A rental firm hires out robots to schools, museums and stage shows, with an operator beside each one. It needs a child-sized humanoid robot that walks on two legs, gestures, carries small props, shows a face, and sees, hears and speaks to visitors. Renters push it, trip it and grab it by the arms. It travels every week and must be fit for work again the same day, so the operator has to reach and change damaged outer parts with hand tools. Nobody may be able to snag a lead.

The firm keeps its costumes, cases, chargers and hoist, so the robot has to suit them.

| Need | Target or limit |
|---|---|
| Volume | 300 a year |
| Standing height | 1,240 mm, to fit the costumes |
| Space in the case, upright with arms straight | 500 x 280 mm |
| Mass with battery, for two handlers | 50 kg at most |
| Driven axes | 30 |
| Load in each hand | 1.5 kg |
| Running time | 2 h at 280 W on average |
| Battery | 48 V, changed within 5 minutes, tested to UN 38.3 |
| Balance | 3 s on one leg with both hands loaded |
| Fall backwards from standing | Walks on; only outer parts may need changing |
| Stop | One push from behind removes motor power; the computer stays on |
| Parking | Hangs from two hoist hooks 14 mm thick |
| Surroundings | Dusty halls, indoors, 5 to 30 °C |
| Production cost | 25,000 euros at most |

The designer's answer:

**1. What one leg has to hold**

I budget 41 kg for the robot. With 3 kg in the hands, it weighs 44 x 9.81 = 432 N. The hard cases are a deep crouch, a stand on one leg, and arms stretched level.

**2. A skeleton for the costume and the case**

The ankle axis lies 64 mm above the floor. A shin of 288 and a thigh of 293 put the hip at 645. The head is a 150 mm ball centred at 1,165, so its top is at 1,240. The shoulder roll axes are 342 apart.

**3. Thirty axes from four drives**

Each drive has a frameless motor, a two-stage planetary set, an output bearing and its own driver board. Strain-wave gears have less play, but thirty of them strain the cost limit, and their thin flexing cup suits falls badly. Four sizes keep the stock of spares small. Masses of single limbs below are estimates.

| Axis | Sizing case, N m | Rated / peak, N m |
|---|---|---|
| Knee | one leg, shin leaned 50°: 432 x 0.288 x sin 50° = 95 | 46.8 / 130 |
| Hip roll | one leg: 432 x 0.126 = 54 | 46.8 / 130 |
| Hip pitch | trunk bowed level on two legs, loaded arms hanging: about 43 | 46.8 / 130 |
| Hip yaw | loaded foot twisting on the floor: 0.8 x 432 x 0.07 = 24 | 29.0 / 81 |
| Waist yaw | 0.5 kg m² at 30 rad/s²: about 15 | 29.0 / 81 |
| Shoulder pitch, roll | payload 14.7 x 0.491 = 7.2, arm about 7.3 | 11.7 / 33 |
| Elbow, upper-arm yaw | forearm level: about 7 | 11.7 / 33 |
| Forearm roll | wrist bent: 14.7 x 0.134 = 2 | 11.7 / 33 |
| Wrist | 14.7 x 0.134 = 2, plus the hand | 3.3 / 10 |
| Head turn | under 1 | 3.3 / 10 |

The medium drive's 81 N m would not hold the knee on one leg, and its rated 29 falls short for hip pitch and roll, so these three take the large one, 96 mm across. On two legs the same crouch asks 48 N m, just over its rating, so it can be held only for a short time.

**4. Ankles and waist that tilt without a motor in the joint**

Tipping over the toes on one leg asks 432 x 0.122 = 53 N m; over the sole's edge it asks 432 x 0.047 = 20. One small drive on the pitch axis gives only 33. Two of them in the shin work together through 28 mm cranks and two rods behind the ankle: 77 N m in pitch and 40 in roll with the foot level, and still about 60 in pitch with the toes 50° up. Equal motion pitches the foot and unequal motion rolls it.

At peak a rod carries 33.5 / 0.0275 = 1.2 kN with the foot level, and 33.5 / 0.0185 = 1.8 kN with the toes 30° down. Both lower balls sit on one ground pin of 7.94 mm, with the load 9 mm from its post: 1,810 x 9 / 49 = 332 MPa. An M5 screw used as the pin would see over 2,500 MPa.

The waist tilts the same way, with 72 N m in pitch and 50 in roll when upright. A 25° bow with both loaded arms stretched out asks about 46 of the 60 left there, and a 30° sideways lean about 22.

**5. Torque through pins, bending through straps**

Twelve joints are forks: one cheek on the drive's output, the other on an idler bearing, so the output bearing doesn't carry the limb alone. Two hardened dowels take the torque from each output cheek. At the hip they are 5 mm thick and 77.9 mm from the axis: 130 / (2 x 0.0779) = 834 N each, or 42 MPa.

The hip pitch drive carries its leg from one side. With the foot under the body, its output sees 432 x 0.072 = 31 N m of bending. Its crossed roller bearing has a 60 mm bore, and a 47 mm wide strap clamps the housing to the pelvis.

Frames of limbs and pelvis are milled 7075. Die casting would save cutting time, but its tools don't pay at 300 to 1,200 pieces a year.

**6. A back that can be fallen on**

Two hours at 280 W need 560 Wh. Cells of 4 Ah would give just that when new, so the bought pack has 39 of 5 Ah: 39 x 5 x 3.6 = 702 Wh. It measures 104 x 152 x 120 mm, slides in from the back between the side plates and is held by two screws. It ends 108 mm behind the centre line and the stop button ends at 110. Fins of the side plates carry rubber bumpers out to 125, so the floor meets them first and the force goes into the frame. The foam hands give way round aluminium cores.

**7. A face, and eyes in the chest**

A round 94 mm display sits behind a dark dome, with a stereo camera below it. The lidar looks out through two holes in the chest. Speakers, microphones and a light bar complete the contact with visitors. Two fans push and draw air through one duct along the computer's fins.

**8. Leads that pass through the joints**

Six daisy chains carry 48 V and CAN FD to limbs, waist and head. They run through the drives' hollow shafts, with a slack loop at each idler that they pass. The lead to the waist yaw drive swings out in front of the waist joint, which makes it about 20 mm longer; on a more direct way it would be about 6 mm short with both tilts at their limits. The tails of two drives meet in a plug under a removable cover, so a drive can be changed without soldering on the robot. Lip seals and O-rings keep hall dust out of output gaps and lid seams; each drive's port and bore stay open for the leads.

The stop button's two contacts open two motor switches in series; the computer has its own 12 V supply. There are no brakes, so the robot sinks when stopped and is parked on two M8 lifting rings. Each carries 201 N at 19 mm: 201 x 19 / 26.5 = 144 MPa at the thread's root.

**9. Covers for rough renters**

The covers are PC-ABS mouldings, mostly with 2.4 mm walls. Snap caps hide the cover screws round the forks' axes. One mould makes both halves of a wrist cover, and one makes both pelvis halves, which serves the cost limit. Each elbow cuff is two halves on tape, which come off sideways with the arm raised; a closed ring would come off only once the elbow is taken apart.

**Making**

- Drive housings, flanges, lids and shafts: turned, then drilled or slotted on the mill; stepped round profiles.
- Frames, cheeks and drums: milled from sawn blocks. Each output cheek is reamed together with its partner.
- Covers: injection moulded, with draft and split lines at the seams. Shoes are TPU, soles pressed rubber.
- Flat windows and grilles: laser-cut.
- Air duct, light diffuser and hood insert: printed.
- Bought: motors, gear sets, bearings, rod ends, battery, computer, lidar, display, camera; also the straps for hands and operator, which the model leaves out.

**Assembly**

1. Build and close each drive on the bench, with its tails.
2. Fit the hip pitch and waist yaw drives to the pelvis, then its covers.
3. Build the hips and upper thighs onto the pelvis; plug each lead before covering it.
4. Build each lower leg aside, with its knee and ankle drives, foot, ankle cross and rods; then screw it to the thigh and fit the lower thigh covers.
5. Join the torso frame, with its arms, to the waist; wrap the knit boot round the joint.
6. Add shoulder beam, head, front panel and chest.
7. Fit the back, slide in the battery, zero the axes and test the stop.

For service, covers come off first. Pieces reamed together are replaced together.

**Check against the brief**

- Height: met, 1,240 mm.
- Case: met, about 433 x 243 mm of 500 x 280.
- Mass: met on paper, against 50 kg. The budget is 41 kg; a piece-by-piece estimate gives 43, still to be weighed.
- Axes: met, 30.
- Hand load: missed as a lasting load at full stretch, where the shoulder needs about 14.5 N m against 11.7 rated. It is held there briefly, and steadily with the forearm level and the upper arm hanging. The hands can't close, so a load has to be hung or strapped on; a hook-and-loop strap for each hand comes with the robot and goes round palm and prop. Its hold is to be tested with 1.5 kg. To the buyer: is a brief hold at full stretch enough, or should the shoulders take the medium drive, rated 29.0 N m but heavier? At 85 mm across instead of 60, and 11 mm longer, it needs a new shoulder frame and makes the robot at least 22 mm wider, which must be checked against case and costumes.
- Running time: to be tested. At 280 W the pack's 702 Wh last 2.5 h when new, and 2 h once it has aged to 80%. Its cells must still give 80 A at peak, 27 A each.
- Battery: 48 V met; change time and UN 38.3 to be tested. To the buyer: do your chargers suit 13 cells in series, full at 13 x 4.2 = 54.6 V?
- One-leg balance: to be tested; the static torques stay below peak, but only just at the ankle in the deepest crouch: at 43 kg, 46 x 9.81 x 0.122 = 55 of about 60 N m. Whether the motors can hold such loads for 3 s has to be worked out.
- Fall: to be tested, as are a push, a trip and a pull on the arms. The blow on the side plates and the pull that a shoulder can take must be calculated first.
- Snagged leads: not shown. The leads are laid inside drives, covers and boot, but the gaps at the joints must be probed over their whole travel.
- Changing outer parts: missed for the waist collar and the pelvis covers, which come off only after the torso; to be tested for the rest. The collar and its trim ring must be split into halves with screws reached from the side, which also bares the pelvis covers' screws but adds a visible seam. What these screws can grip beside the waist drive has to be worked out. The model doesn't have the split yet; release waits for it, and for the buyer's answer on the shoulders. The tape of the elbow cuffs is to be tested by grabbing them.
- Stop: to be tested on each robot; the circuit is laid out for it. As the robot goes down it could hit a child, so the driver boards short the motor windings when power goes, which slows the joints but makes them stiff to pose by hand. A capacitor on each board holds the switches on for this. The operator also steadies the robot by a strap that comes with it and hooks into both lifting rings. Both are to be tested in mid-step too.
- Parking: to be tested. The rings' eyes are 18.6 mm wide, but a 14 mm hook passes very close to the covers beside them. If it touches, they must be cut back there.
- Dust and heat: to be tested. The small driver board runs near its temperature limit at rated load; its margin in a 30 °C hall is still to be calculated, and without one the board needs a heat path to the lid. If dust gets in beside the leads, ports and bores need seals.
- Cost: not costed; all pieces and the assembly have to be priced before release. Planetary gears, four drive sizes, shared moulds and milling instead of casting serve it.

Known weak spots: hanging arms meet the legs near the waist's tilt limits and must be lifted. Some dowels sit loose in their reamed holes, so one may carry more than its share. Alone at the hip it would take 130 / 0.0779 = 1,669 N, or 85 MPa; the other joints need the same sum. With the toes fully down and the foot fully rolled, an ankle crank nears its dead centre, where full torque would overload the rods. So the drivers hold each crank's torque to 1.8 kN times its rod's lever at that angle.

design.py (build123d, millimetres) builds the pieces and their assembly, and ends with product, the parts list, where each made piece names the folder of its shop programs. Part 1 of 5:

FILE: design.py
"""It faces -y, and its left side is +x."""

import contextlib
import functools
import math
from dataclasses import dataclass, replace

from build123d import *


# ---------------------------------------------------------------- Skeleton
HEIGHT = 1240
HEAD_R, HEAD_Y = 75, -20
HEAD_Z = HEIGHT - HEAD_R
FACE_TILT = 16  # the face looks up by this much
SHOULDER_X, SHOULDER_Z = 171, 1049
ARM_SEAM = 113  # shoulder axis to the twist seam
UPPER_ARM, ELBOW_Y = 200, -6
ELBOW_BEND = 47
FOREARM_SEAM, FOREARM, WRIST, HAND_FACE = 114, 157, 52, 42
HIP_X, HIP_Z = 126, 645
THIGH_SEAM = 156  # hip axis to the twist seam
THIGH, KNEE_Y = 293, 13
SHIN, ANKLE_Y = 288, 4
KNEE_Z = HIP_Z - THIGH
ANKLE_Z = KNEE_Z - SHIN
CROSS_DROP = 15  # from a cross's pitch axis down to its roll axis
WAIST_SEAM = 756

# ---------------------------------------------------------------- Skin
WALL = 2.4  # of the moulded shells
CORNER = WALL / 2  # radius of their inside corners
SEAM = 0.2  # half the gap between two shells
DRAFT, EDGE_DRAFT = 1.2, 0.6
LEAN = math.tan(math.radians(EDGE_DRAFT))
SOLE_T = 12
X, Y, Z = Vector(1, 0, 0), Vector(0, 1, 0), Vector(0, 0, 1)
ROUND = 0.55  # the fullness of a circle; 1 is a square with soft corners


def row(z, x, y, full, mid=0):
    """One section of a skin. x and y are half sizes or (from, to); mid is the y of its widest line."""
    x, y = (v if isinstance(v, tuple) else (-v, v) for v in (x, y))
    return (z, *x, *y, full, mid)


# A fork hangs along -z from its joint, whose axis is y. At elbow, wrist and knee, +x is the back.
UPPER_ARM_ROWS = (row(-ARM_SEAM + 0.4, 37.5, 37.5, ROUND), row(-74, 37.5, 37.5, ROUND), row(-63, 37.5, 38.8, 0.62), row(-49, 37.6, 41.5, 0.75), row(-30, 38.4, 44.4, 0.9), row(-12, 39, 46, 1), row(0, 39, 46, 1))
FOREARM_ROWS = (row(-FOREARM_SEAM + 0.4, 33.5, 35.5, ROUND), row(-90, 33.5, 35.7, ROUND), row(-70, (-33.3, 34), 38, 0.6), row(-50, (-33.3, 35), 42.5, 0.82), row(-30, (-35, 36.5), 45, 0.94), row(-12, 37, 46, 1),
                row(0, 37, 46, 1))
WRIST_FORK_ROWS = (row(FOREARM_SEAM - FOREARM + 0.4, 33.5, 35.5, ROUND), row(-32, 33.5, 39.5, 0.78), row(-18, 33.5, 42.5, 1), row(0, 33.5, 42.5, 1))
WRIST_YOKE_ROWS = (row(SEAM - HAND_FACE, 29.5, 33.5, 0.66), row(-30, 29.5, 35.3, 0.8), row(-12, 30, 37, 1), row(0, 30, 37, 1))
UPPER_THIGH_ROWS = (row(-THIGH_SEAM + 0.4, 58, 58, ROUND), row(-105, 58, 58, ROUND), row(-78, 57.5, 57.6, 0.62), row(-45, 55.5, 57, 0.88), row(-16, 54.5, 58, 1), row(0, 54.5, 58, 1))
SHIN_ROWS = (row(-304, (-27, 27), 31.5, 0.95), row(-264, (-37, 28), 32.5, 0.92), row(-232, (-47, 29), 35.5, 0.9), row(-192, (-56.5, 32.6), 42.5, 0.92), row(-152, (-58.5, 33.8), 47.3, 0.95),
             row(-100, (-58.5, 33.8), 48.5, 0.93), row(-58, (-58.5, 33.8), 49, 0.92), row(-40, (-57.5, 39), 51.5, 0.96), row(-18, (-53.5, 50), 53, 1), row(0, 52, 53, 1))
# The others stand as on the robot, with z from their own joint or from the floor.
CUFF_ROWS = (row(34, 36.8, 36.8, ROUND), row(UPPER_ARM - ARM_SEAM - 0.4, 37.5, 37.5, ROUND))
LOWER_THIGH_ROWS = (row(3, 38, (-52, -22), 0.8, -31), row(24, 45, (-54, -12), 0.76, -22), row(58, 52, (-56, 6), 0.68, -8), row(96, 56, (-57.5, 31), 0.6, -2), row(124, 57.6, (-58, 50), 0.56),
                    row(THIGH - THIGH_SEAM - 0.4, 58, (-58, 57.5), ROUND))
SHOE_ROWS = (row(SOLE_T, 47.5, (-118, 82), 0.72, -60), row(24, 45.5, (-116, 80), 0.72, -56), row(34, 42.7, (-110, 78), 0.74, -45), row(41, 40.5, (-96, 76.5), 0.75, -30), row(51, 38, (-64, 74), 0.74, -6),
             row(63, 35.3, (-37, 71), 0.7, 14), row(71, 33, (-22, 68), 0.68, 22))
SOLE_ROWS = (row(0, 47.2, (-117.7, 81.7), 0.72, -60), row(SOLE_T, 47.9, (-118.4, 82.4), 0.72, -60))
PELVIS_ROWS = (row(587, 62, 17, 1), row(592, 64, 31, 1), row(603, 65, 47, 1), row(622, 66, 62, 1), row(648, 66.5, 69, 0.98), row(680, 67, 68, 0.9), row(704, 68, 64, 0.72), row(728, 69, 60, 0.6))
COLLAR_ROWS = (row(698, 73, 64.5, 0.62), row(712, 69.5, 61, 0.6), row(724, 65, 59, 0.56), row(738, 59.5, 58.2, ROUND), row(WAIST_SEAM, 58, 57.4, ROUND), row(800, 55, 55, ROUND))
WAIST_ROWS = (row(WAIST_SEAM + 0.4, 57, 57, ROUND), row(772, 58.5, 58.5, ROUND), row(782, 60, 59.8, ROUND), row(796, 66, 64, 0.56), row(812, 79, 73, 0.6), row(828, 90, 83, 0.66),
              row(842, 97, (-90.5, 89.5), 0.72), row(851, 102, (-94.5, 94.1), 0.74), row(860, 104.5, 95.6, 0.74))
TORSO_ROWS = (row(824, 96, (-93, 92), 0.74), row(860, 107, (-98, 98), 0.74), row(900, 114.5, (-101, 104), 0.74), row(950, 120.5, (-102, 108), 0.75), row(990, 124.5, (-100, 108), 0.76), row(1010, 127, (-98, 107), 0.76),
              row(1050, 127.5, (-94, 103), 0.72), row(1080, 127, (-91, 97), 0.6), row(1098, 125, (-88, 94), 0.5), row(1110, 112, (-85, 93), 0.56), row(1127, 101, (-70, 91), 0.6), row(1144, 95, (-46, 89), 0.62, 2),
              row(1165, 88, (-16, 85), 0.66, 13), row(1188, 77, (8, 78), 0.7, 28.8), row(1204, 60, (24, 70), 0.72, 40.8), row(1212, 38, (37, 60), 0.72, 47))

# Swells of a skin's front: (half outline as (x, z), height, width of the blend inside the outline)
CHEST_SWELLS = (
    (((0, 878), (52, 880), (70, 888), (79, 915), (86, 975), (94, 1003), (111, 1026), (120, 1075), (116, 1110), (100, 1150), (0, 1150)), 6, 12),  # breastplate
    (((0, 984), (33, 986), (50, 996), (65, 1030), (83, 1075), (101, 1120), (104, 1170), (0, 1170)), -9, 20),  # V of the collar
    (((0, 1014), (22, 1014), (37, 1024), (55, 1056), (72, 1100), (82, 1150), (82, 1170), (0, 1170)), 4.5, 10),  # bib
)
THIGH_SWELLS = (
    (((0, 9), (22, 10), (32, 20), (33, 55), (28, 105), (18, 121), (0, 124)), -2.5, 8),  # hollow round the pad
    (((0, 19), (19, 20), (26, 27), (26, 60), (22, 100), (15, 108), (0, 109)), 3.5, 5),  # pad
)


def even(rows, step):
    """Rows at even steps, on curves that pass through the given ones and never overshoot them."""
    spans = [math.hypot(b[0] - a[0], max(abs(v - u) for u, v in zip(a[1:5], b[1:5]))) for a, b in zip(rows, rows[1:])]
    rates = [[(v - u) / h for u, v in zip(a, b)] for a, b, h in zip(rows, rows[1:], spans)]
    slopes = [rates[0], *([2 * p * q / (p + q) if p * q > 0 else 0 for p, q in zip(a, b)] for a, b in zip(rates, rates[1:])), rates[-1]]
    out, count = [], max(round(sum(spans) / step), 8)
    for i in range(count + 1):
        s, k = i * sum(spans) / count, 0
        while k < len(spans) - 1 and s > spans[k]:
            s, k = s - spans[k], k + 1
        t, h = s / spans[k], spans[k]
        out.append([(1 + 2 * t) * (1 - t) ** 2 * a + t * (1 - t) ** 2 * h * p + t * t * (3 - 2 * t) * b + t * t * (t - 1) * h * q for a, b, p, q in zip(rows[k], rows[k + 1], slopes[k], slopes[k + 1])])
    return out


@functools.cache
def softened(points):
    """The line through points with its corners cut off, twice over."""
    for _ in range(2):
        points = [points[0], *((a[0] + t * (b[0] - a[0]), a[1] + t * (b[1] - a[1])) for a, b in zip(points, points[1:]) for t in (0.25, 0.75)), points[-1]]
    return points


def swell(x, z, swells):
    """How far the swells lift the skin at (x, z)."""
    lift, x = 0, abs(x)
    for points, height, blend in swells:
        inside, near, line = False, blend, softened(points)
        for (ax, az), (bx, bz) in zip(line, line[1:]):
            inside ^= (az > z) != (bz > z) and x < ax + (z - az) * (bx - ax) / (bz - az)
            t = min(max(((x - ax) * (bx - ax) + (z - az) * (bz - az)) / ((bx - ax) ** 2 + (bz - az) ** 2), 0), 1)
            near = min(near, math.hypot(x - ax - t * (bx - ax), z - az - t * (bz - az)))
        lift += inside * height * (1 - math.cos(math.pi * near / blend)) / 2
    return lift


def section(z, x0, x1, y0, y1, full, mid, swells=()):
    """Four arcs from the widest line to the crests; they lean in from that line by the draft."""
    centre, arcs = (x0 + x1) / 2, []
    for x, y in ((x1, y1), (x0, y1), (x0, y0), (x1, y0)):
        corner = x - math.copysign(math.tan(math.radians(DRAFT)) * full * (y - mid), x - centre)
        arcs.append(Edge.make_bezier((x, mid, z), (corner, mid + full * (y - mid), z), (centre + full * (corner - centre), y, z), (centre, y, z)))
    if swells:
        half = [arcs[3] @ (k / 36) for k in range(37)]
        half = [p - Vector(0, swell(p.X, z, swells) * min((mid - p.Y) / 30, 1), 0) for p in half]
        points = half + [Vector(-p.X, p.Y, z) for p in half[-2::-1]]
        arcs[2:] = [Edge.make_spline(points, parameters=list(range(len(points))))]
    return Wire(arcs)


def run_out(last, before_last, step):
    """One more row, which leans half as much."""
    changes = [(a - b) / 2 for a, b in zip(last[1:], before_last[1:])]
    rise = math.sqrt(max(step**2 - max(c * c for c in changes), 1))
    return [last[0] + math.copysign(rise, step), *(a + c for a, c in zip(last[1:], changes))]


@functools.cache
def skin(rows, inset=0.0, fork=False, shut=(False, False), swells=()):
    """The smooth solid through rows, or the room that lies inset inside it and runs out of each end that isn't shut. A fork ends in a barrel about y."""
    step = max(4, 0.6 * min(blend for *_, blend in swells)) if swells else 9
    fine = even(rows, step)
    if inset:
        near = [(fine[max(k - 1, 0)], fine[min(k + 1, len(fine) - 1)]) for k in range(len(fine))]
        fine = [[r[0], *(r[i] + inset * min(math.hypot(1, (b[i] - a[i]) / (b[0] - a[0])), 2.8) * (1 if i % 2 else -1) for i in range(1, 5)), *r[5:]] for r, (a, b) in zip(fine, near)]
        below, above = ([2 * a - b for a, b in zip(*ends)] for ends in (fine[:2], fine[:-3:-1]))
        fine = [below] * (not shut[0]) + fine + [above] * (not (shut[1] or fork))
    for _ in range(14 if swells else 0):  # straight run-outs keep the ends calm
        fine = [run_out(fine[0], fine[1], -step), *fine, run_out(fine[-1], fine[-2], step)]
    if fork:
        fine[-1][1:5] = [v - math.copysign(inset, v) for v in rows[-1][1:5]]
    wires = [section(*r, swells) for r in fine]
    solid = Solid.make_loft(wires)
    if fork:
        side = [e for e in wires[-1].edges() if e.center().X > 0]
        half = Face(Wire([*side, Edge.make_line((0, fine[-1][3], 0), (0, fine[-1][4], 0))]))
        solid = solid.fuse(Solid.revolve(half, 180, Axis((0, 0, 0), (0, -1, 0))))
    if swells or inset and any(shut):
        solid = solid.intersect(slab(z=(rows[0][0] + inset * (1 if shut[0] else -5), rows[-1][0] - inset * (1 if shut[1] else -5)))).solid()
    return solid


def slab(x=(-400, 400), y=(-400, 400), z=(-400, 1400)):
    """A box between these bounds; a single number is a half size."""
    x, y, z = (sorted(v) if isinstance(v, tuple) else (-v, v) for v in (x, y, z))
    return Solid.make_box(x[1] - x[0], y[1] - y[0], z[1] - z[0], Plane((x[0], y[0], z[0])))


def outline(points):
    """A polygon through (u, v) or (u, v, corner radius)."""
    with BuildSketch() as sketch:
        turn = sum(a[0] * b[1] - a[1] * b[0] for a, b in zip(points, [*points[1:], points[0]]))
        Polygon(*[p[:2] for p in (points if turn > 0 else points[::-1])], align=None)
        for u, v, radius in (p for p in points if len(p) > 2):
            fillet(sketch.vertices().sort_by_distance((u, v, 0))[0], radius)
    return sketch.sketch


def both(points):
    """A half outline and its mirror image in u."""
    return [*points, *((-p[0], *p[1:]) for p in points[::-1] if p[0])]


def prism(sketch, along, start, end):
    """A sketch, or the outline of its points, drawn out along "x" (u, v = y, z), "y" (x, z) or "z" (x, y)."""
    sketch = sketch if isinstance(sketch, Compound) else outline(sketch)
    plane = {"x": Plane.YZ.offset(start), "y": Plane.XZ.offset(-start), "z": Plane.XY.offset(start)}[along]
    return Solid.extrude(plane * sketch.face(), Vector(*((end - start) * (along == a) for a in "xyz")))


def tapered(points, wide, narrow, draft=EDGE_DRAFT):
    """An outline (x, z) that is drawn along y, and narrows by the draft of an edge."""
    return Solid.extrude_taper(Plane.XZ.offset(-wide) * outline(points).face(), Y * (narrow - wide), draft)


def rod(d, start, end, d_end=None):
    """A cylinder, or a cone, between two points."""
    way = Vector(end) - Vector(start)
    plane = Plane(start, z_dir=way)
    return Solid.make_cone(d / 2, d_end / 2, way.length, plane) if d_end else Solid.make_cylinder(d / 2, way.length, plane)


def pill(a, b, width):
    """A slot with round ends about the points a and b."""
    with BuildSketch() as sketch:
        SlotCenterPoint(((a[0] + b[0]) / 2, (a[1] + b[1]) / 2), b, width)
    return sketch.sketch


# The left hand hangs along -z from its face; its palm looks toward -x and its thumb toward -y.
PALM_ROWS = (row(-88, (4, 20), (-30, 27), 0.7), row(-80, (-3, 24), (-36, 32), 0.76), row(-60, (-9, 25), (-37, 34), 0.74), row(-38, (-20, 24), (-37, 33), 0.66), row(-18, (-22, 23), (-31, 29), 0.58), row(-9, 24.5, 29, 0.58),
             row(-2, 28.6, 32.6, 0.64))
FINGERS = (  # (points of the centre line, diameter at the root, at the tip)
    (((11, -26, -70), (10, -28, -96), (-1, -27, -116), (-18, -23, -128)), 20, 14),
    (((12, -9, -72), (10, -10, -101), (-6, -7, -123), (-31, -2, -134)), 19.5, 14),
    (((11, 8, -72), (8, 8, -98), (-7, 10, -117), (-30, 14, -126)), 19, 13.5),
    (((10, 23, -66), (7, 25, -90), (-4, 27, -104), (-21, 29, -112)), 17, 12.5),
    (((-3, -14, -18), (-9, -36, -42), (-24, -46, -65), (-45, -49, -84)), 31, 15),
)


def finger(points, root, tip):
    """A tapering finger with a round tip."""
    line = Edge.make_spline([Vector(p) for p in points])
    body = 1 - tip / 2 / line.length
    rings = [(body * k / 9, root + (tip - root) * k / 9) for k in range(10)]
    rings += [(body + (1 - body) * math.sin(math.radians(a)), tip * math.cos(math.radians(a))) for a in (30, 55, 75)]
    return Solid.make_loft([Wire.make_circle(d / 2, Plane(line @ t, x_dir=(line % t).cross(Vector(0, 1, 0)), z_dir=line % t)) for t, d in rings])


# ---------------------------------------------------------------- Holes and screws
# Thread: (pitch, clearance hole, counterbore)
THREADS = {2: (0.4, 2.4, 4.4), 2.5: (0.45, 2.9, 5.2), 3: (0.5, 3.4, 6.2), 4: (0.7, 4.5, 8.5), 5: (0.8, 5.5, 10.8), 8: (1.25, 9, 15)}
# Screws that carry load are of class 10.9 or better; those that go into metal carry a locking patch.
# Thread: (standard, head diameter, head height, key)
HEADS = {2: ("ISO4762", 3.8, 2, 1.5), 2.5: ("ISO7380", 4.7, 1.4, 1.5), 3: ("ISO7380", 5.7, 1.65, 2), 4: ("ISO7380", 7.6, 2.2, 2.5), 5: ("ISO7380", 9.5, 2.75, 3)}
LONG_HEAD = ("ISO4762", 5.5, 3, 2.5)  # of the longest M3
THIN_HEAD = ("thin", 7, 0.9, 2)  # of the M4 beside the pelvis
LEAD = 0.3  # lead-in chamfer of seats and spigots
SLIP = 0.04  # play of a pilot or a bonded seat
JOURNAL = 0.005  # a ball bearing's journal, k5, is this much over its bore
DOWEL_GRIP = 0.01  # a hardened dowel, m6, is this much over its hole
SHRINK = 0.08  # a chilled end shield in its warmed housing


def frame(origin, z, x=None):
    """A place whose z axis points along z."""
    return Plane(origin, x_dir=x, z_dir=z).location


def circle(d, angles, z=0.0, down=False):
    """Places on a bolt circle, looking up or down."""
    return [Rot(0, 0, a) * Pos(d / 2, 0, z) * Rot(180 * down, 0, 0) for a in angles]


def on(at, places):
    return [at * p for p in places]


def drill(places, d, depth, above=0.0):
    """A hole down from each place, in the part being built."""
    add([p * rod(d, (0, 0, above), (0, 0, -depth)) for p in places], mode=Mode.SUBTRACT)


def bore_seat(at, d, depth):
    """A bore that fits, with a lead-in at its mouth."""
    add(at * turned([(0, 0), (d + 2 * LEAD, 0), (d, -LEAD), (d, -depth), (0, -depth)]), mode=Mode.SUBTRACT)


def tap(places, m, depth, blind=True):
    drill(places, m, depth)
    if blind:
        drill(places, m - THREADS[m][0], depth + 2 * THREADS[m][0])


def screw_holes(places, m, depth, sunk=0.0):
    """Clearance holes under the screws' heads, and counterbores above them."""
    drill(places, THREADS[m][1], depth)
    if sunk:
        drill(places, THREADS[m][2], 0, sunk)


def chamfered(profile):
    """The corners (radius, z) of a turned profile that is given as (diameter, z) or (diameter, z, chamfer)."""
    points, out = [Vector(p[0] / 2, p[1]) for p in profile], []
    for k, p in enumerate(points):
        ways = [(points[(k + n) % len(points)] - p).normalized() * profile[k][2] for n in (-1, 1)] if len(profile[k]) > 2 else [Vector()]
        out += [((p + w).X, (p + w).Y) for w in ways]
    return out


def turned(profile, arc=360):
    return Solid.revolve(Plane.XZ * outline(chamfered(profile)).face(), arc, Axis.Z)


def revolved(points):
    """A round body from an outline of (radius, z) or (radius, z, corner radius)."""
    return Solid.revolve(Plane.XZ * outline(points).face(), 360, Axis.Z)


def make_ring(bore, d, z0, z1):
    with BuildPart() as ring:
        with BuildSketch(Plane.XY.offset(z0)):
            Circle(d / 2)
            Circle(bore / 2, mode=Mode.SUBTRACT)
        extrude(amount=z1 - z0)
    return ring.part


def screw_head(m, length):
    return LONG_HEAD if length > 35 else HEADS[m]


def make_screw(m, length, head=None):
    standard, d, high, key = head or screw_head(m, length)
    crown = [(d, high)] if standard == "ISO4762" else [(d, high * 0.25), (d * 0.8, high * 0.72), (d * 0.5, high)]
    with BuildPart() as screw:
        add(turned([(0, -length), (m, -length), (m, 0), (d, 0), *crown, (0, high)]))
        with BuildSketch(Plane.XY.offset(high)):
            RegularPolygon(key / 2, 6, major_radius=False)
        extrude(amount=-0.6 * high, mode=Mode.SUBTRACT)
    return screw.part


def make_dowel(d, length):
    with BuildPart() as dowel:
        add(turned([(0, 0), (d, 0, 0.2), (d, length, 0.2), (0, length)]))
    return dowel.part


def make_bearing_ring(size, outer, share=0.32):
    """One ring of a bearing (bore, diameter, width); the inner ring takes that share of its section."""
    bore, d, width = size
    pitch = bore + share * (d - bore)
    fit, race = (d, pitch + 0.06) if outer else (bore, pitch)
    with BuildPart() as ring:
        add(turned([(race, 0), (fit, 0, 0.2), (fit, width, 0.2), (race, width)]))
    return ring.part


# ---------------------------------------------------------------- Drives
BOARD_T, BOARD_ROOM, BOARD_GAP = 1.6, 4, 0.4  # the board stands this far off the end shield and the lid's rim
STANDOFF_D, CLINCH = 3.5, 0.08  # the hole, and how much of its wall a standoff displaces
NIP = 0.15  # each ring of an output bearing stands this proud of its seat, so that it is clamped
RING_CARRIER, OUTPUT_RING, ROTOR_RING = 3.1, (1.4, 2.8), 1.6  # heights over the board
SHIELD_T, LID_T, SPIGOT = 2, 2, 3
IDLER_GAP = 3  # between a lid and the idler cheek, for the screw heads
PILOT_H, SEAL_W = 2, 3
GROMMET_WALL = 0.5
DOG_W, DOG_H = 3.175, 2  # the slot across a rotor shaft that drives the sun by its two dogs
SUN_PLAY = 0.4  # of the suns round the cable tube; each tube is so slim that 1.2 tooth depths of rim stay under the suns' teeth
CARRIER_WEB, FIRST_STAGE = 0.8, 0.24  # between the two stages, and the first stage's share of the faces
PLANETS = (60, 180, 300)  # their axles stand between the small size's output screws
END_PLAY = 0.2  # behind the rotor's rear bearing, before it is bonded
SIX = (30, 90, 150, 210, 270, 330)
FOUR = (45, 135, 225, 315)
PHASES, BORE_PADS = (60, 180, 300), 245  # where the stator's leads and the bore lead meet the board; the rim lead does at 0
BEARINGS = {"6803": (17, 26, 5), "6801": (12, 21, 5), "MR128": (8, 12, 3.5), "6805": (25, 37, 7), "6802": (15, 24, 5), "6700": (10, 15, 4)}


@dataclass(frozen=True)
class Drive:
    """One size of joint drive. Its output face is z = 0, its body lies along -z, and its cable port looks along +x."""

    name: str
    d: float
    plate: float  # the wall that it is screwed to by its front
    bearing: tuple  # output bearing: bore, diameter, width
    seal: tuple  # lip seal: bore, diameter
    gear: tuple  # planetary set: diameter, width, suns' pitch circle, shank, module
    ratio: int
    motor: tuple  # diameter, stack, end winding, stator's bore, rotor's bore
    torque: tuple  # motor: rated and peak N m, rpm
    rotor_bearing: str
    idler: str
    tube: tuple  # cable tube: diameter, wall
    way: float  # for the harness through the board
    pilot: float
    dowel: tuple  # diameter, length
    port: float
    out: tuple  # thread, bolt circle, angles, wall under the heads, screw length
    front: tuple  # thread, bolt circle, angles, wall under the heads, screw length
    rear: tuple  # thread, bolt circle, angles, screw length
    hub: float  # the planet carrier reaches this far into the output bearing
    rings: tuple  # encoder magnets: output ring's diameter, rotor ring's diameter, its poles (as many as the motor has)
    grams: tuple  # output bearing, planetary set, stator, rotor
    nip: float = NIP  # of the output bearing's inner ring; with none, the flange seats on the carrier

    z_front = property(lambda s: -s.plate - 0.5)
    z_bearing = property(lambda s: s.z_front - 1.5)
    z_gear = property(lambda s: s.z_bearing - s.bearing[2])
    z_hub = property(lambda s: s.z_gear + s.hub)
    z_flange = property(lambda s: s.z_hub + s.nip)
    z_tips = property(lambda s: s.out[3] - s.out[4])  # of the output's screws
    z_planets = property(lambda s: (s.z_case + 2.4, min(s.z_gear, s.z_tips) - 1))
    z_case = property(lambda s: s.z_gear - s.gear[1])
    z_stack = property(lambda s: s.z_case - 1 - s.motor[2])
    z_stack_end = property(lambda s: s.z_stack - s.motor[1])
    z_shield = property(lambda s: s.z_stack_end - s.motor[2] - 1)
    z_room = property(lambda s: s.z_shield - SHIELD_T)
    z_board = property(lambda s: s.z_room - BOARD_ROOM)
    z_port = property(lambda s: s.z_board + 1.2)
    z_back = property(lambda s: s.z_board - BOARD_T)
    z_lid = property(lambda s: s.z_back - BOARD_GAP)
    z_rear = property(lambda s: s.z_lid - SPIGOT)
    length = property(lambda s: LID_T - s.z_rear)
    half = property(lambda s: (s.length + IDLER_GAP) / 2)  # from a fork's middle to its cheeks
    nose = property(lambda s: s.bearing[1] + 1)  # the pilot on its front
    mouth = property(lambda s: s.motor[0] + 0.8)  # the seat of shield and lid
    journal = property(lambda s: BEARINGS[s.rotor_bearing])
    board_d = property(lambda s: s.motor[0] - 0.5)
    board_screws = property(lambda s: circle(s.motor[0] - 8, (32, 212), s.z_back, down=True))
    standoffs = property(lambda s: on(Pos(0, 0, s.z_shield - s.z_back), s.board_screws))
    sensors = property(lambda s: (s.rings[1] / 2 - 0.3, s.rings[0] / 2 + 0.6))  # radii of the rotor's and the output's sensor, each at the rim of its own ring
    waist_d = property(lambda s: s.motor[0] + 3.5)
    out_screws = property(lambda s: circle(s.out[1], s.out[2], s.out[3]))
    front_screws = property(lambda s: circle(s.front[1], s.front[2], s.z_front + s.front[3]))

    def rear_screws(self, wall=0.0):
        return circle(self.rear[1], self.rear[2], -self.length - wall, down=True)


LARGE = Drive("Large", d=96, plate=5, bearing=(60, 76, 8), seal=(64, 72), gear=(80, 19, 15, 14, 0.6), ratio=36, motor=(85, 13, 4, 63, 51), torque=(1.4, 3.9, 2400), rotor_bearing="6803", idler="6805", tube=(9.525, 0.5), way=11, pilot=35,
              dowel=(4, 16), port=5.2, out=(5, 50, tuple(22.5 + 45 * k for k in range(8)), 3.4, 18), front=(4, 88, SIX, 2.6, 10), rear=(3, 91, SIX, 8), hub=6, rings=(18, 44, 20), grams=(90, 535, 300, 100))
MEDIUM = Drive("Medium", d=85, plate=5, bearing=(50, 66, 8), seal=(54, 62), gear=(68, 17, 16, 14, 0.5), ratio=25, motor=(70, 18, 4, 51, 40), torque=(1.25, 3.5, 2500), rotor_bearing="6803", idler="6805", tube=(11.112, 0.5), way=11,
               pilot=28, dowel=(4, 16), port=5.2, out=(5, 40, SIX, 4, 18), front=(4, 77, (30, 150, 210, 330), 2.4, 10), rear=(4, 78, (45, 90, 135, 225, 270, 315), 10), hub=6, rings=(18, 44, 20), grams=(80, 350, 270, 95))
SMALL = Drive("Small", d=60, plate=4, bearing=(35, 46, 5), seal=(38, 43), gear=(48, 14, 10, 10, 0.5), ratio=30, motor=(50, 14, 4, 35, 26), torque=(0.42, 1.2, 3800), rotor_bearing="6801", idler="6802", tube=(5.5, 0.25), way=8, pilot=16,
              dowel=(3, 14), port=5.2, out=(4, 27, SIX, 3, 16), front=(3, 55, SIX, 2.2, 8), rear=(3, 55.5, SIX, 8), hub=3, rings=(14, 33, 20), grams=(23, 140, 112, 40))
MINI = Drive("Mini", d=46, plate=3, bearing=(25, 32, 8), seal=(26, 30), gear=(36, 9, 6.6, 6.5, 0.3), ratio=36, motor=(38, 6, 3, 25, 17), torque=(0.1, 0.32, 6000), rotor_bearing="MR128", idler="6700", tube=(3.8, 0.25), way=5, pilot=10,
             dowel=(3, 14), port=4.4, out=(3, 18, FOUR, 2.5, 14), front=(2.5, 41, FOUR, 1.4, 6), rear=(2, 42.4, FOUR, 6), hub=6, rings=(10, 25, 14), grams=(14, 62, 40, 12), nip=0)
DRIVES = (LARGE, MEDIUM, SMALL, MINI)
GEAR_EFFICIENCY = 0.93
KEY_L = 8  # the dowel that keys the gear case
HIP_KEY, HIP_KEY_D = frame((LARGE.d / 2 - 5, 0, -30), X), 6  # the inner end of the dowel that keys a large housing to the pelvis


def housing_profile(k):
    stator = k.motor[0] + SLIP
    return [(k.seal[1], -0.8, LEAD), (k.nose - SLIP, -0.8, LEAD), (k.nose - SLIP, k.z_front), (k.d, k.z_front, LEAD), (k.d, k.z_rear, LEAD), (k.mouth, k.z_rear, LEAD), (k.mouth, k.z_shield), (stator, k.z_shield),
            (stator, k.z_stack), (k.gear[0] + SLIP, k.z_stack, LEAD), (k.gear[0] + SLIP, k.z_gear + NIP), (k.bearing[1], k.z_gear + NIP, LEAD), (k.bearing[1], k.z_bearing), (k.seal[1], k.z_bearing)]


def key_place(k):
    """The inner end of the dowel that keys the gear case."""
    return frame((-min(k.d / 2 - KEY_L, k.gear[0] / 2 - 2), 0, k.z_case + 0.7), (-1, 0, 0))


def housing_waist(k):
    """A relief between the threads of both ends: diameter, from, to. The large housing keeps a band for the hip strap."""
    front = k.z_front - k.front[4] - 1.5
    return () if k is MINI else ((k.waist_d, k.z_rear + 10, -42), (k.gear[0] + 5, -21, front)) if k is LARGE else ((k.waist_d, k.z_rear + k.rear[3] + 2, front),)


def housing(k):
    with BuildPart() as part:
        add(turned(housing_profile(k)))
        for d, start, end in housing_waist(k):
            add(turned([(d, start), (k.d + 1, start), (k.d + 1, end), (d, end)]), mode=Mode.SUBTRACT)
        tap(circle(k.front[1], k.front[2], k.z_front), k.front[0], k.front[4] - k.front[3] + 1.2)
        tap(circle(k.rear[1], k.rear[2], k.z_rear, down=True), k.rear[0], k.rear[3] - LID_T + 1.2)
        drill([frame((k.d / 2, 0, k.z_port), (1, 0, 0))], k.port, 12)
        drill([key_place(k)], 3, 2, above=20)
        if k is LARGE:
            drill([HIP_KEY], HIP_KEY_D, 0, above=9)
    return part.part


def flange_profile(k):
    seat, end = k.tube[0] + SLIP, k.z_flange
    return [(seat, PILOT_H, LEAD), (k.pilot - SLIP, PILOT_H, LEAD), (k.pilot - SLIP, 0), (k.seal[0], 0, LEAD), (k.seal[0], k.z_bearing), (k.bearing[0], k.z_bearing), (k.bearing[0], end, LEAD), (seat, end, LEAD)]


def flange(k):
    """The link's screws pass through it into the planet carrier, and clamp the bearing's inner ring.
    The mini size's ledge is too narrow for their preload: its whole face seats on the carrier, and the ring is bonded to the hub between the two shoulders."""
    with BuildPart() as part:
        add(turned(flange_profile(k)))
        screw_holes(circle(k.out[1], k.out[2]), k.out[0], -k.z_gear)
        drill(circle(k.out[1], [0]), k.dowel[0], -k.z_gear)
    return part.part


def shaft_profile(k):
    d, _, width = k.journal
    top, end, bore, hub, seat, fit = k.z_case + 1, k.z_board + RING_CARRIER, k.tube[0] + 0.6, k.motor[4] - SLIP, k.gear[3] + SLIP, d + JOURNAL
    return [(seat, top, 0.2), (fit, top, 0.2), (fit, top - width), (d + 1.6, top - width), (d + 1.6, k.z_stack), (hub, k.z_stack, LEAD), (hub, k.z_stack_end, LEAD), (d + 1.6, k.z_stack_end), (d + 1.6, k.z_shield - 1 + width),
            (fit, k.z_shield - 1 + width), (fit, end, 0.2), (round(bore, 1), end), (round(bore, 1), top - 7), (seat, top - 7)]


def shaft(k):
    with BuildPart() as part:
        add(turned(shaft_profile(k)))
        add(slab(y=DOG_W / 2, z=(k.z_case + 1 - DOG_H, 0)), mode=Mode.SUBTRACT)
    return part.part


def shield_profile(k):
    _, d, width = k.journal
    top, floor = k.z_shield - 1 + width, k.z_shield - 1 - END_PLAY
    return [(d + SLIP, top, LEAD), (d + 4, top, LEAD), (d + 4, k.z_shield), (k.mouth + SHRINK, k.z_shield, 0.2), (k.mouth + SHRINK, k.z_room), (d - 1.6, k.z_room), (d - 1.6, floor), (d + SLIP, floor)]


def phase_circle(k):
    return (k.motor[0] + k.motor[3]) / 2 - 1


def thermistor_pads(k):
    """Where the leads of the winding's thermistor meet the board, beside the second phase."""
    return -phase_circle(k) / 2, 4


def shield(k):
    """Carries the rotor's rear bearing and the driver board; the stator's leads pass its holes."""
    with BuildPart() as part:
        add(turned(shield_profile(k)))
        drill(circle(phase_circle(k), PHASES, k.z_shield), 4.5, SHIELD_T)
        drill(k.standoffs, STANDOFF_D, 0, above=SHIELD_T)
    return part.part


def o_ring_z(k):
    return k.z_rear + 1.35


def o_ring_groove(k):
    """The ring is squeezed by a fifth. It keeps dust out of the lid's seam only: port and bore stay open for the harness."""
    return k.mouth - 1.6, o_ring_z(k) - 0.75, o_ring_z(k) + 0.75


def lid_profile(k, stub):
    """Hollow over the board's back, where the bore lead runs. With a stub it carries the idler bearing; without, a short pilot."""
    d, _, width = BEARINGS[k.idler]
    back, spigot, bore, (groove, low, high) = -k.length, k.mouth - SLIP, k.way + 2, o_ring_groove(k)
    seat = back - IDLER_GAP / 2
    tail = [(d + 1.4, back), (d + 1.4, seat), (d + JOURNAL, seat), (d + JOURNAL, seat - width, LEAD), (bore, seat - width, 0.6)] if stub else [(d - SLIP, back), (d - SLIP, seat, LEAD), (bore, seat, 0.6)]
    tail = [(bore, back, 0.6)] if k is LARGE and not stub else tail
    return [(bore, k.z_rear, 0.6), (groove - 2, k.z_rear), (groove - 2, k.z_lid), (spigot, k.z_lid, LEAD), (spigot, high), (groove, high), (groove, low), (spigot, low), (spigot, k.z_rear), (k.d, k.z_rear), (k.d, back), *tail]


def lid(k, stub=False):
    with BuildPart() as part:
        add(turned(lid_profile(k, stub)))
        screw_holes(k.rear_screws(), k.rear[0], LID_T)
    return part.part


def tube_span(k):
    return k.z_board + OUTPUT_RING[0], PILOT_H - 1


def cable_tube(k):
    """Turns with the output, keeps the harness off the rotor, and carries the output encoder's magnet."""
    return make_ring(k.tube[0] - 2 * k.tube[1], k.tube[0], *tube_span(k))


def lead_holes(k):
    """The plated holes for the phases, then for bus and CAN of the rim lead and of the bore lead, as (place, diameter). They lie on one circle, outside the encoder rings."""
    phase, bus, pitch, can = (1, 1, 1.6, 4.3) if k is MINI else (1.5, 2, 2.6, 6.3)
    tails = [(middle + math.degrees(2 * s * arc / phase_circle(k)), d) for middle in (0, BORE_PADS) for arc, d in ((pitch, bus), (can, 0.5)) for s in (1, -1)]
    return [(circle(phase_circle(k), [angle], BOARD_T)[0], d) for angle, d in [*((a, phase) for a in PHASES), *tails]]


def driver_board(k):
    with BuildPart() as board:
        add(make_ring(k.way, k.board_d, 0, BOARD_T))
        drill(on(Pos(0, 0, -k.z_back), k.board_screws), 2.2, BOARD_T)
        for place, d in lead_holes(k):
            drill([place], d, BOARD_T)
    return board.part


def make_gear_case(k):
    """The fixed ring gear, with the seat of the rotor's front bearing in its back. It is bonded while a press holds it on the output bearing's outer ring."""
    _, d, width = k.journal
    ring, end = k.gear[0] - 3.6, k.z_case + 1 - width
    lip = (k.bearing[0] + k.bearing[1]) / 2 + 1
    with BuildPart() as case:
        add(turned([(lip, k.z_gear), (k.gear[0], k.z_gear, 0.5), (k.gear[0], k.z_case), (d + 4, k.z_case), (d + 4, end), (d + SLIP, end), (d + SLIP, k.z_case + 1), (d - 1.6, k.z_case + 1), (d - 1.6, k.z_case + 2),
                    (ring, k.z_case + 2), (ring, k.z_gear - 0.8), (lip, k.z_gear - 0.8)]))
        drill([key_place(k)], 3, 0, above=KEY_L)
    return case.part


def make_carrier(k):
    """The output's threads end in its hub and front plate, short of the planets."""
    ring, sun = k.gear[0] - 3.6, k.gear[2]
    low, top = k.z_planets
    step = low + FIRST_STAGE * (top - low - CARRIER_WEB)
    with BuildPart() as carrier:
        add(make_ring(sun + 2.5 * k.gear[4], (k.bearing[0] + k.bearing[1]) / 2 - 1, low, k.z_gear))
        add([p * rod((ring - sun) / 2 - 0.8, (0, 0, a), (0, 0, b)) for p in circle((ring + sun) / 2, PLANETS) for a, b in ((low, step), (step + CARRIER_WEB, top))])
        add(make_ring(k.out[1] - k.out[0] - 4, k.bearing[0] - SLIP, k.z_gear, k.z_hub))
        tap(circle(k.out[1], k.out[2], k.z_hub), k.out[0], carrier_thread(k), blind=False)
        drill(circle(k.out[1], [0], k.z_hub), k.dowel[0] + SLIP, k.hub + 0.5)
    return carrier.part


def carrier_thread(k):
    return k.z_hub - max(k.z_tips - 1.3, k.z_planets[1] - 0.1)


def make_sun(k):
    with BuildPart() as sun:
        add(make_ring(k.tube[0] + SUN_PLAY, k.gear[3], k.z_case - 5.5, k.z_planets[0]))
        add(make_ring(k.tube[0] + SUN_PLAY, k.gear[2], *k.z_planets))
        add(make_ring(k.gear[3] - 0.4, k.journal[0] - 0.2, k.z_case + 1.2 - DOG_H, k.z_case + 1).intersect(slab(y=(DOG_W - 2 * SLIP) / 2)).solids())
    return sun.part


def make_stator(k):
    d, _, tall, bore, _ = k.motor
    a, b = k.z_stack, k.z_stack_end
    with BuildPart() as stator:
        add(turned([(bore, a), (bore + 2.6, a), (bore + 2.6, a + tall, 1), (k.gear[0] - 2, a + tall, 1), (k.gear[0] - 2, a), (d, a, 0.2), (d, b), (k.gear[0] - 2, b), (k.gear[0] - 2, b - tall, 1), (bore + 2.6, b - tall, 1), (bore + 2.6, b), (bore, b)]))
    return stator.part


def make_rotor(k):
    return make_ring(k.motor[4], k.motor[3] - 1.2, k.z_stack_end, k.z_stack)


def make_rotor_magnet(k):
    """A steel disc with a multipole track at its rim, whose field dies away within a few millimetres."""
    bore, d, top, under, face = k.journal[0] + SLIP, k.rings[1], k.z_room - 0.4, k.z_board + RING_CARRIER, k.z_board + ROTOR_RING
    with BuildPart() as magnet:
        add(turned([(bore, k.z_room + 1), (bore + 1.2, k.z_room + 1), (bore + 1.2, top), (d, top), (d, face), (d - 6, face), (d - 6, under), (bore, under)]))
    return magnet.part


def make_output_magnet(k):
    """Gives its sensor 35 to 45 mT, against less than 1 mT from the rotor's ring."""
    return make_ring(k.tube[0] + SLIP, k.rings[0], *(k.z_board + z for z in OUTPUT_RING))


def o_ring_bore(k):
    return round(k.mouth - 1.8)


def make_o_ring(k):
    with BuildPart() as ring:
        Torus(o_ring_bore(k) / 2 + 0.5, 0.5)
    return ring.part


def make_large_housing():
    return housing(LARGE)


def make_large_flange():
    return flange(LARGE)


def make_large_rotor_shaft():
    return shaft(LARGE)


def make_large_end_shield():
    return shield(LARGE)


def make_large_lid():
    return lid(LARGE)


def make_large_idler_lid():
    return lid(LARGE, stub=True)


def make_large_cable_tube():
    return cable_tube(LARGE)


def make_large_driver_board():
    return driver_board(LARGE)


def make_medium_housing():
    return housing(MEDIUM)


def make_medium_flange():
    return flange(MEDIUM)


def make_medium_rotor_shaft():
    return shaft(MEDIUM)


def make_medium_end_shield():
    return shield(MEDIUM)


def make_medium_lid():
    return lid(MEDIUM)


def make_medium_cable_tube():
    return cable_tube(MEDIUM)


def make_medium_driver_board():
    return driver_board(MEDIUM)


def make_small_housing():
    return housing(SMALL)


def make_small_flange():
    return flange(SMALL)


def make_small_rotor_shaft():
    return shaft(SMALL)


def make_small_end_shield():
    return shield(SMALL)


def make_small_lid():
    return lid(SMALL)


def make_small_idler_lid():
    return lid(SMALL, stub=True)


def make_small_cable_tube():
    return cable_tube(SMALL)


def make_small_driver_board():
    return driver_board(SMALL)


def make_mini_housing():
    return housing(MINI)


def make_mini_flange():
    return flange(MINI)


def make_mini_rotor_shaft():
    return shaft(MINI)


def make_mini_end_shield():
    return shield(MINI)


def make_mini_idler_lid():
    return lid(MINI, stub=True)


def make_mini_cable_tube():
    return cable_tube(MINI)


def make_mini_driver_board():
    return driver_board(MINI)


# ---------------------------------------------------------------- Faces that take a drive
TURN, FLIP = Rot(0, 0, 90), Rot(180, 0, 0)
HALVES = ((1, Pos()), (-1, Rot(0, 0, 180)))  # of a fork's shell: hand, place


def in_fork(k):
    """A drive's place between two cheeks: its output toward +y, its port toward +z."""
    return frame((0, k.half, 0), Y, Z)


def fit_output(k, at, depth, sunk, screws=None, wall=0):
    """Pilot bore, dowel hole and screw holes of a link that lies on a drive's output."""
    bore_seat(at * FLIP, k.pilot, depth)
    drill(on(at, circle(k.out[1], [0], down=True)), k.dowel[0] + 0.1, depth)
    screw_holes(on(at * Pos(0, 0, wall), screws or k.out_screws), k.out[0], k.out[3] + wall, sunk)


def fit_front(k, at):
    bore_seat(at * Pos(0, 0, k.z_front) * FLIP, k.nose, -k.z_front)
    screw_holes(on(at, k.front_screws), k.front[0], k.front[3], k.plate - k.front[3])


def fit_rear(k, at, wall, thick):
    bore_seat(at * Pos(0, 0, -k.length), BEARINGS[k.idler][0], thick)
    screw_holes(on(at, k.rear_screws(wall)), k.rear[0], wall, thick - wall)


def rounded(u, v, r):
    """The corners of a rectangle with round corners; u and v are half sizes or (from, to)."""
    u, v = (w if isinstance(w, tuple) else (-w, w) for w in (u, v))
    return [(u[0], v[0], r), (u[1], v[0], r), (u[1], v[1], r), (u[0], v[1], r)]


def keyhole(radius, arm, blend):
    """A disc and an arm, blended where they meet."""
    with BuildSketch() as shape:
        Circle(radius)
        add(outline(arm))
        fillet(shape.vertices().filter_by(lambda v: abs(math.hypot(v.X, v.Y) - radius) < 0.01 and abs(v.Y) > 1), blend)
    return shape.sketch


# ---------------------------------------------------------------- Forks
REAR_WALL = 4  # under the heads of the screws that hold a drive by its back
CAP_SCREWS = (90, 225, 315)
CABLE_SLOT, SLOT_FLOOR = 7, 1.2


@dataclass(frozen=True)
class Cap:
    name: str
    d: float
    snap: float  # the hole that it snaps into
    screws: float  # circle of the shell's screws under it

    skirt = property(lambda s: s.snap - 0.2)


HIP_CAP, KNEE_CAP, ARM_CAP, SMALL_CAP = Cap("Hip cap", 78, 48, 63), Cap("Knee cap", 72, 48, 63), Cap("Arm cap", 55, 37, 46), Cap("Small cap", 42, 20, 32)

@dataclass(frozen=True)
class Fork:
    """Two cheeks, one on a drive's output and one on its idler bearing, screwed to what lies between their ends. Two dowels in the output cheek carry the torque."""

    name: str
    drive: Drive
    thick: float
    radius: float
    arm: tuple  # x from, to
    length: float
    holes: tuple  # (x, z) of the idler cheek's screws
    output_holes: tuple  # and of the output cheek's
    pin_holes: tuple
    pin: tuple  # diameter, length, how much of it lies in the cheek
    screw: tuple  # thread, length, wall under the head
    cap_circle: float

    outer = property(lambda s: s.drive.half + s.thick)

    def screws(self, side):
        return [frame((x, side * (self.drive.half + self.screw[2]), z), side * Y) for x, z in (self.output_holes if side > 0 else self.holes)]

    def pins(self):
        """The inner ends of the dowels."""
        return [frame((x, self.drive.half + self.pin[2] - self.pin[1], z), Y) for x, z in self.pin_holes]


def across(z, *xs):
    """A row of holes at these distances to each side of the middle."""
    return tuple(sorted({(s * x, z) for x in xs for s in (1, -1)}))


ARM_BRIDGE, HIP_BRIDGE, WRIST_BRIDGE = (-50, -42), (-80, -70), (-HAND_FACE, -34)  # z from, to
ANKLE_DRIVES = (-86, -152)  # below the knee
KNEE_HOLES = tuple((x, z) for x in (-15, 3) for z in (-60, sum(ANKLE_DRIVES) / 2))
LIGHT_PIN, HIP_PIN, KNEE_PIN = (3, 8, 3.5), (5, 12, 6), (6, 12, 6)
ARM_FORK = Fork("Arm", SMALL, 5, 27, (-15, 15), 51, across(-46, 9.5), across(-46, 5.5), across(-46, 12), LIGHT_PIN, (4, 10, 2.8), ARM_CAP.screws)
HIP_FORK = Fork("Hip", LARGE, 8, 42, (-28, 28), 80, across(-75, 10, 21.5), across(-75, 0, 12), across(-75, 21), HIP_PIN, (5, 16, 5), HIP_CAP.screws)
KNEE_FORK = Fork("Knee", LARGE, 6.5, 36, (-23, 10), 127, KNEE_HOLES, KNEE_HOLES, ((-6, -66), (-6, -112)), KNEE_PIN, (5, 12, 3.6), KNEE_CAP.screws)
WRIST_FORK = Fork("Wrist", MINI, 3.5, 21, (-11.5, 11.5), HAND_FACE, across(-38, 7.5), across(-38, 3.4), across(-38, 8.5), LIGHT_PIN, (3, 8, 1.8), SMALL_CAP.screws)
PITCH_FORK = replace(WRIST_FORK, name="Forearm", radius=26, cap_circle=ARM_CAP.screws)


def cap_screws(d, y):
    return on(frame((0, y, 0), Y, -X), circle(d, CAP_SCREWS))


def cheek(f, side):
    """side 1: on the output. side -1: on the idler bearing, with a slot for the harness."""
    k = f.drive
    inner, outer = side * k.half, side * f.outer
    with BuildPart() as part:
        add(prism(keyhole(f.radius, rounded(f.arm, (-f.length, 0), 4), 8), "y", inner, outer))
        screw_holes(f.screws(side), f.screw[0], f.screw[2], f.thick)
        tap(on(Rot(0, 0, 90 - 90 * side), cap_screws(f.cap_circle, f.outer)), 2.5, f.thick, blind=False)
        if side > 0:
            fit_output(k, in_fork(k), f.thick, f.thick)
            drill(f.pins(), f.pin[0], 0, above=f.pin[1] + f.thick)
        else:
            _, d, width = BEARINGS[k.idler]
            bore_seat(frame((0, inner, 0), Y), d + SLIP, width - IDLER_GAP / 2)
            drill([frame((0, inner, 0), Y)], d - 1.6, f.thick)
            end = -48 if f is KNEE_FORK else -f.length
            add(prism(pill((0, -d / 2 - 2 - CABLE_SLOT / 2), (0, end), CABLE_SLOT), "y", inner - SLOT_FLOOR * (f is not KNEE_FORK), outer), mode=Mode.SUBTRACT)
    return part.part


def tap_for_cheeks(f, at=Pos()):
    m, length, wall = f.screw
    tap([at * p * Pos(0, 0, -wall) for side in (1, -1) for p in f.screws(side)], m, length - wall + 1.2)
    if f.pin_holes:
        drill(on(at, f.pins()), f.pin[0], 0.5, above=f.pin[1])


# The twist drive that hangs under a bridge; its port looks toward the idler cheek.
ARM_TWIST = frame((0, 0, ARM_BRIDGE[0] - SMALL.length), -Z, X) * Rot(0, 0, 60)
HIP_TWIST = frame((0, 0, HIP_BRIDGE[0] - MEDIUM.length), -Z, -Y)
HUB_COVER = (11, 42, 1)  # bore, diameter, thickness
WRIST_HUB_TOP = ARM_TWIST.position.Z + FOREARM
HAND_SCREWS, HAND_PILOT = circle(25, FOUR, 4 - HAND_FACE), 16
DISPLAY_D, DISPLAY_PLACE = 94, Pos(-4, 0, 0)  # raised off the face's middle, so that the camera stands below it
CAMERA = (7, 32, 7)
CAMERA_PLACE = DISPLAY_PLACE * Pos((DISPLAY_D + CAMERA[0]) / 2 + 0.3, 0, -HAND_FACE) * FLIP


def make_arm_bridge():
    with BuildPart() as bridge:
        add(prism(both([(16, -SMALL.half), (28, -19, 8), (28, 19, 8), (16, SMALL.half)]), "z", *ARM_BRIDGE))
        fit_rear(SMALL, ARM_TWIST, REAR_WALL, 8)
        tap_for_cheeks(ARM_FORK)
    return bridge.part


def make_hip_bridge():
    with BuildPart() as bridge:
        add(prism(both([(30, -LARGE.half), (45, -16, 12), (45, 16, 12), (30, LARGE.half)]), "z", *HIP_BRIDGE))
        fit_rear(MEDIUM, HIP_TWIST, 6, 10)
        tap_for_cheeks(HIP_FORK)
    return bridge.part


def make_wrist_hub():
    """On the forearm's roll drive; carries the cheeks of the wrist."""
    with BuildPart() as hub:
        add(rod(58, (0, 0, -WRIST_HUB_TOP), (0, 0, WRIST_BRIDGE[1])))
        add(slab(y=MINI.half), mode=Mode.INTERSECT)
        fit_output(SMALL, Pos(0, 0, -WRIST_HUB_TOP), 12, 12)
        drill([Pos(0, 0, WRIST_BRIDGE[1])], HUB_COVER[1] + 0.4, HUB_COVER[2])
        tap_for_cheeks(WRIST_FORK)
    return hub.part


def make_wrist_cover():
    """Lies flush over the hub's screws, where they show in the wrist's notch."""
    return make_ring(*HUB_COVER[:2], 0, HUB_COVER[2])


def end_plate(f, at=Pos()):
    with BuildPart() as plate:
        add(prism(both([(12, -MINI.half), (24, -11, 8), (24, 11, 8), (12, MINI.half)]), "z", *WRIST_BRIDGE))
        drill([at * Pos(0, 0, WRIST_BRIDGE[1])], HAND_PILOT, 8)
        screw_holes(on(at, HAND_SCREWS), 3, 4, 4)
        tap_for_cheeks(f)
    return plate.part


def make_end_plate():
    """Takes a hand."""
    return end_plate(WRIST_FORK)


def make_display_plate():
    """Its tongue carries the camera."""
    tip = CAMERA_PLACE.position.X + CAMERA[0] / 2
    with BuildPart() as plate:
        add(end_plate(replace(WRIST_FORK, output_holes=WRIST_FORK.holes, pin_holes=()), DISPLAY_PLACE))
        add(prism([(12, -MINI.half), (tip, -8, 3), (tip, 8, 3), (12, MINI.half)], "z", *WRIST_BRIDGE))
        add(prism(rounded((19, 37), 8, 7), "z", *WRIST_BRIDGE), mode=Mode.SUBTRACT)  # for the camera's lead
    return plate.part


# ---------------------------------------------------------------- The dark drums
SHOULDER_R, ELBOW_R, HIP_R, KNEE_R = 39.5, 35, 53.9, 51.5
SHOULDER_NECK, HIP_NECK = 45, 54  # from the roll axis to the pitch drive's output
ELBOW_TOP = Pos(-ELBOW_Y, 0, UPPER_ARM + ARM_TWIST.position.Z) * FLIP
ELBOW_WALL, ELBOW_BORE, ELBOW_NECK_D = 4, 35.5, 67.8
KNEE_DRIVE = in_fork(LARGE) * Rot(0, 0, -40)
THIGH_HALF, THIGH_PLATE_T = 29, 6
THIGH_X, TENON_BACK, TENON = (-48, 20), -14, (52, 81)
THIGH_TOP = Pos(-KNEE_Y, 0, THIGH + HIP_TWIST.position.Z) * FLIP
THIGH_HUB = (THIGH_TOP.position.Z - 13, THIGH_TOP.position.Z)
TENON_HOLES, HUB_HOLES = [(x, z) for x in (-41, -21) for z in (59, 75)], [(x, THIGH_HUB[0] + 5.5) for x in (-41, -27, -2.5, 10)]
KNEE_CABLE = (-31, LARGE.half + LARGE.z_port)
THIGH_FRONT_SEATS = [frame((THIGH_X[0], y, z), -X) for y, z in ((-14, 119), (14, 119), (0, 67))]
THIGH_BACK_SEATS = [frame((THIGH_X[1], y, THIGH_HUB[0] + 4), X) for y in (-8, 8)]


def cradle(k, radius, neck, drive):
    """Half a drum with its neck toward +z, and a full ring that takes the drive's front."""
    half = k.half - 0.5
    add(prism(keyhole(radius, neck, 10), "y", -half, half))
    add([slab(y=(-half, half - k.plate), z=(-radius - 1, SEAM)), rod(k.d + 1.6, (0, -half, 0), (0, half - k.plate, 0))], mode=Mode.SUBTRACT)
    fit_front(k, drive)


def cable_groove(k):
    add(prism(pill((0, 0), (0, k.d / 2 + 0.8), CABLE_SLOT), "y", -k.half, 0), mode=Mode.SUBTRACT)


def make_shoulder_drum():
    neck = 29
    with BuildPart() as drum:
        cradle(SMALL, SHOULDER_R, both([(neck, 10), (neck, 40)]), in_fork(SMALL))
        add(slab(z=(32, 50)).cut(prism(rounded(neck, SMALL.half - 0.5, 11), "z", 0, 60)), mode=Mode.SUBTRACT)
        add(rod(2 * neck - 1, (0, 0, 40), (0, 0, SHOULDER_NECK)))
        fit_output(SMALL, Pos(0, 0, SHOULDER_NECK) * FLIP, 22, 20)
        cable_groove(SMALL)
    return drum.part


def make_hip_drum():
    neck = 43
    with BuildPart() as drum:
        cradle(LARGE, HIP_R, both([(neck, 20), (neck, HIP_NECK)]), in_fork(LARGE))
        add(slab(z=(37, 60)).cut(prism(rounded(neck, LARGE.half - 0.5, 15), "z", 0, 70)), mode=Mode.SUBTRACT)
        fit_output(LARGE, Pos(0, 0, HIP_NECK) * FLIP, 16, 14)
        cable_groove(LARGE)
    return drum.part


def make_elbow_drum():
    top = ELBOW_TOP.position
    with BuildPart() as drum:
        cradle(SMALL, ELBOW_R, [(-13.4, 20), (-13.4, 58, 12), (-30, 72), (-30, top.Z), (42, top.Z), (42, 72), (26, 56, 12), (26, 20)], in_fork(SMALL))
        add(slab(z=(36, 100)).cut(rod(ELBOW_NECK_D, (top.X, 0, 0), (top.X, 0, 110))), mode=Mode.SUBTRACT)
        add(rod(ELBOW_BORE, (top.X, 0, 0), (top.X, 0, top.Z - SMALL.out[3] - ELBOW_WALL)), mode=Mode.SUBTRACT)
        fit_output(SMALL, ELBOW_TOP, 10, 0, wall=ELBOW_WALL)
        cable_groove(SMALL)
    return drum.part


def thigh_screws(holes, side):
    return [frame((x, side * (THIGH_HALF + 3.2), z), side * Y) for x, z in holes]


def tenon_dowels(side):
    """Between the rows of the tenon's screws; they stand wider beside the cable groove."""
    x, z = (sum(v) / len(v) for v in zip(*TENON_HOLES))
    return [frame((x + s * (10 if side > 0 else 12), side * THIGH_HALF, z), side * Y) for s in (1, -1)]


def tap_for_thigh(holes):
    tap([frame((x, side * THIGH_HALF, z), side * Y) for x, z in holes for side in (1, -1)], 5, 10)
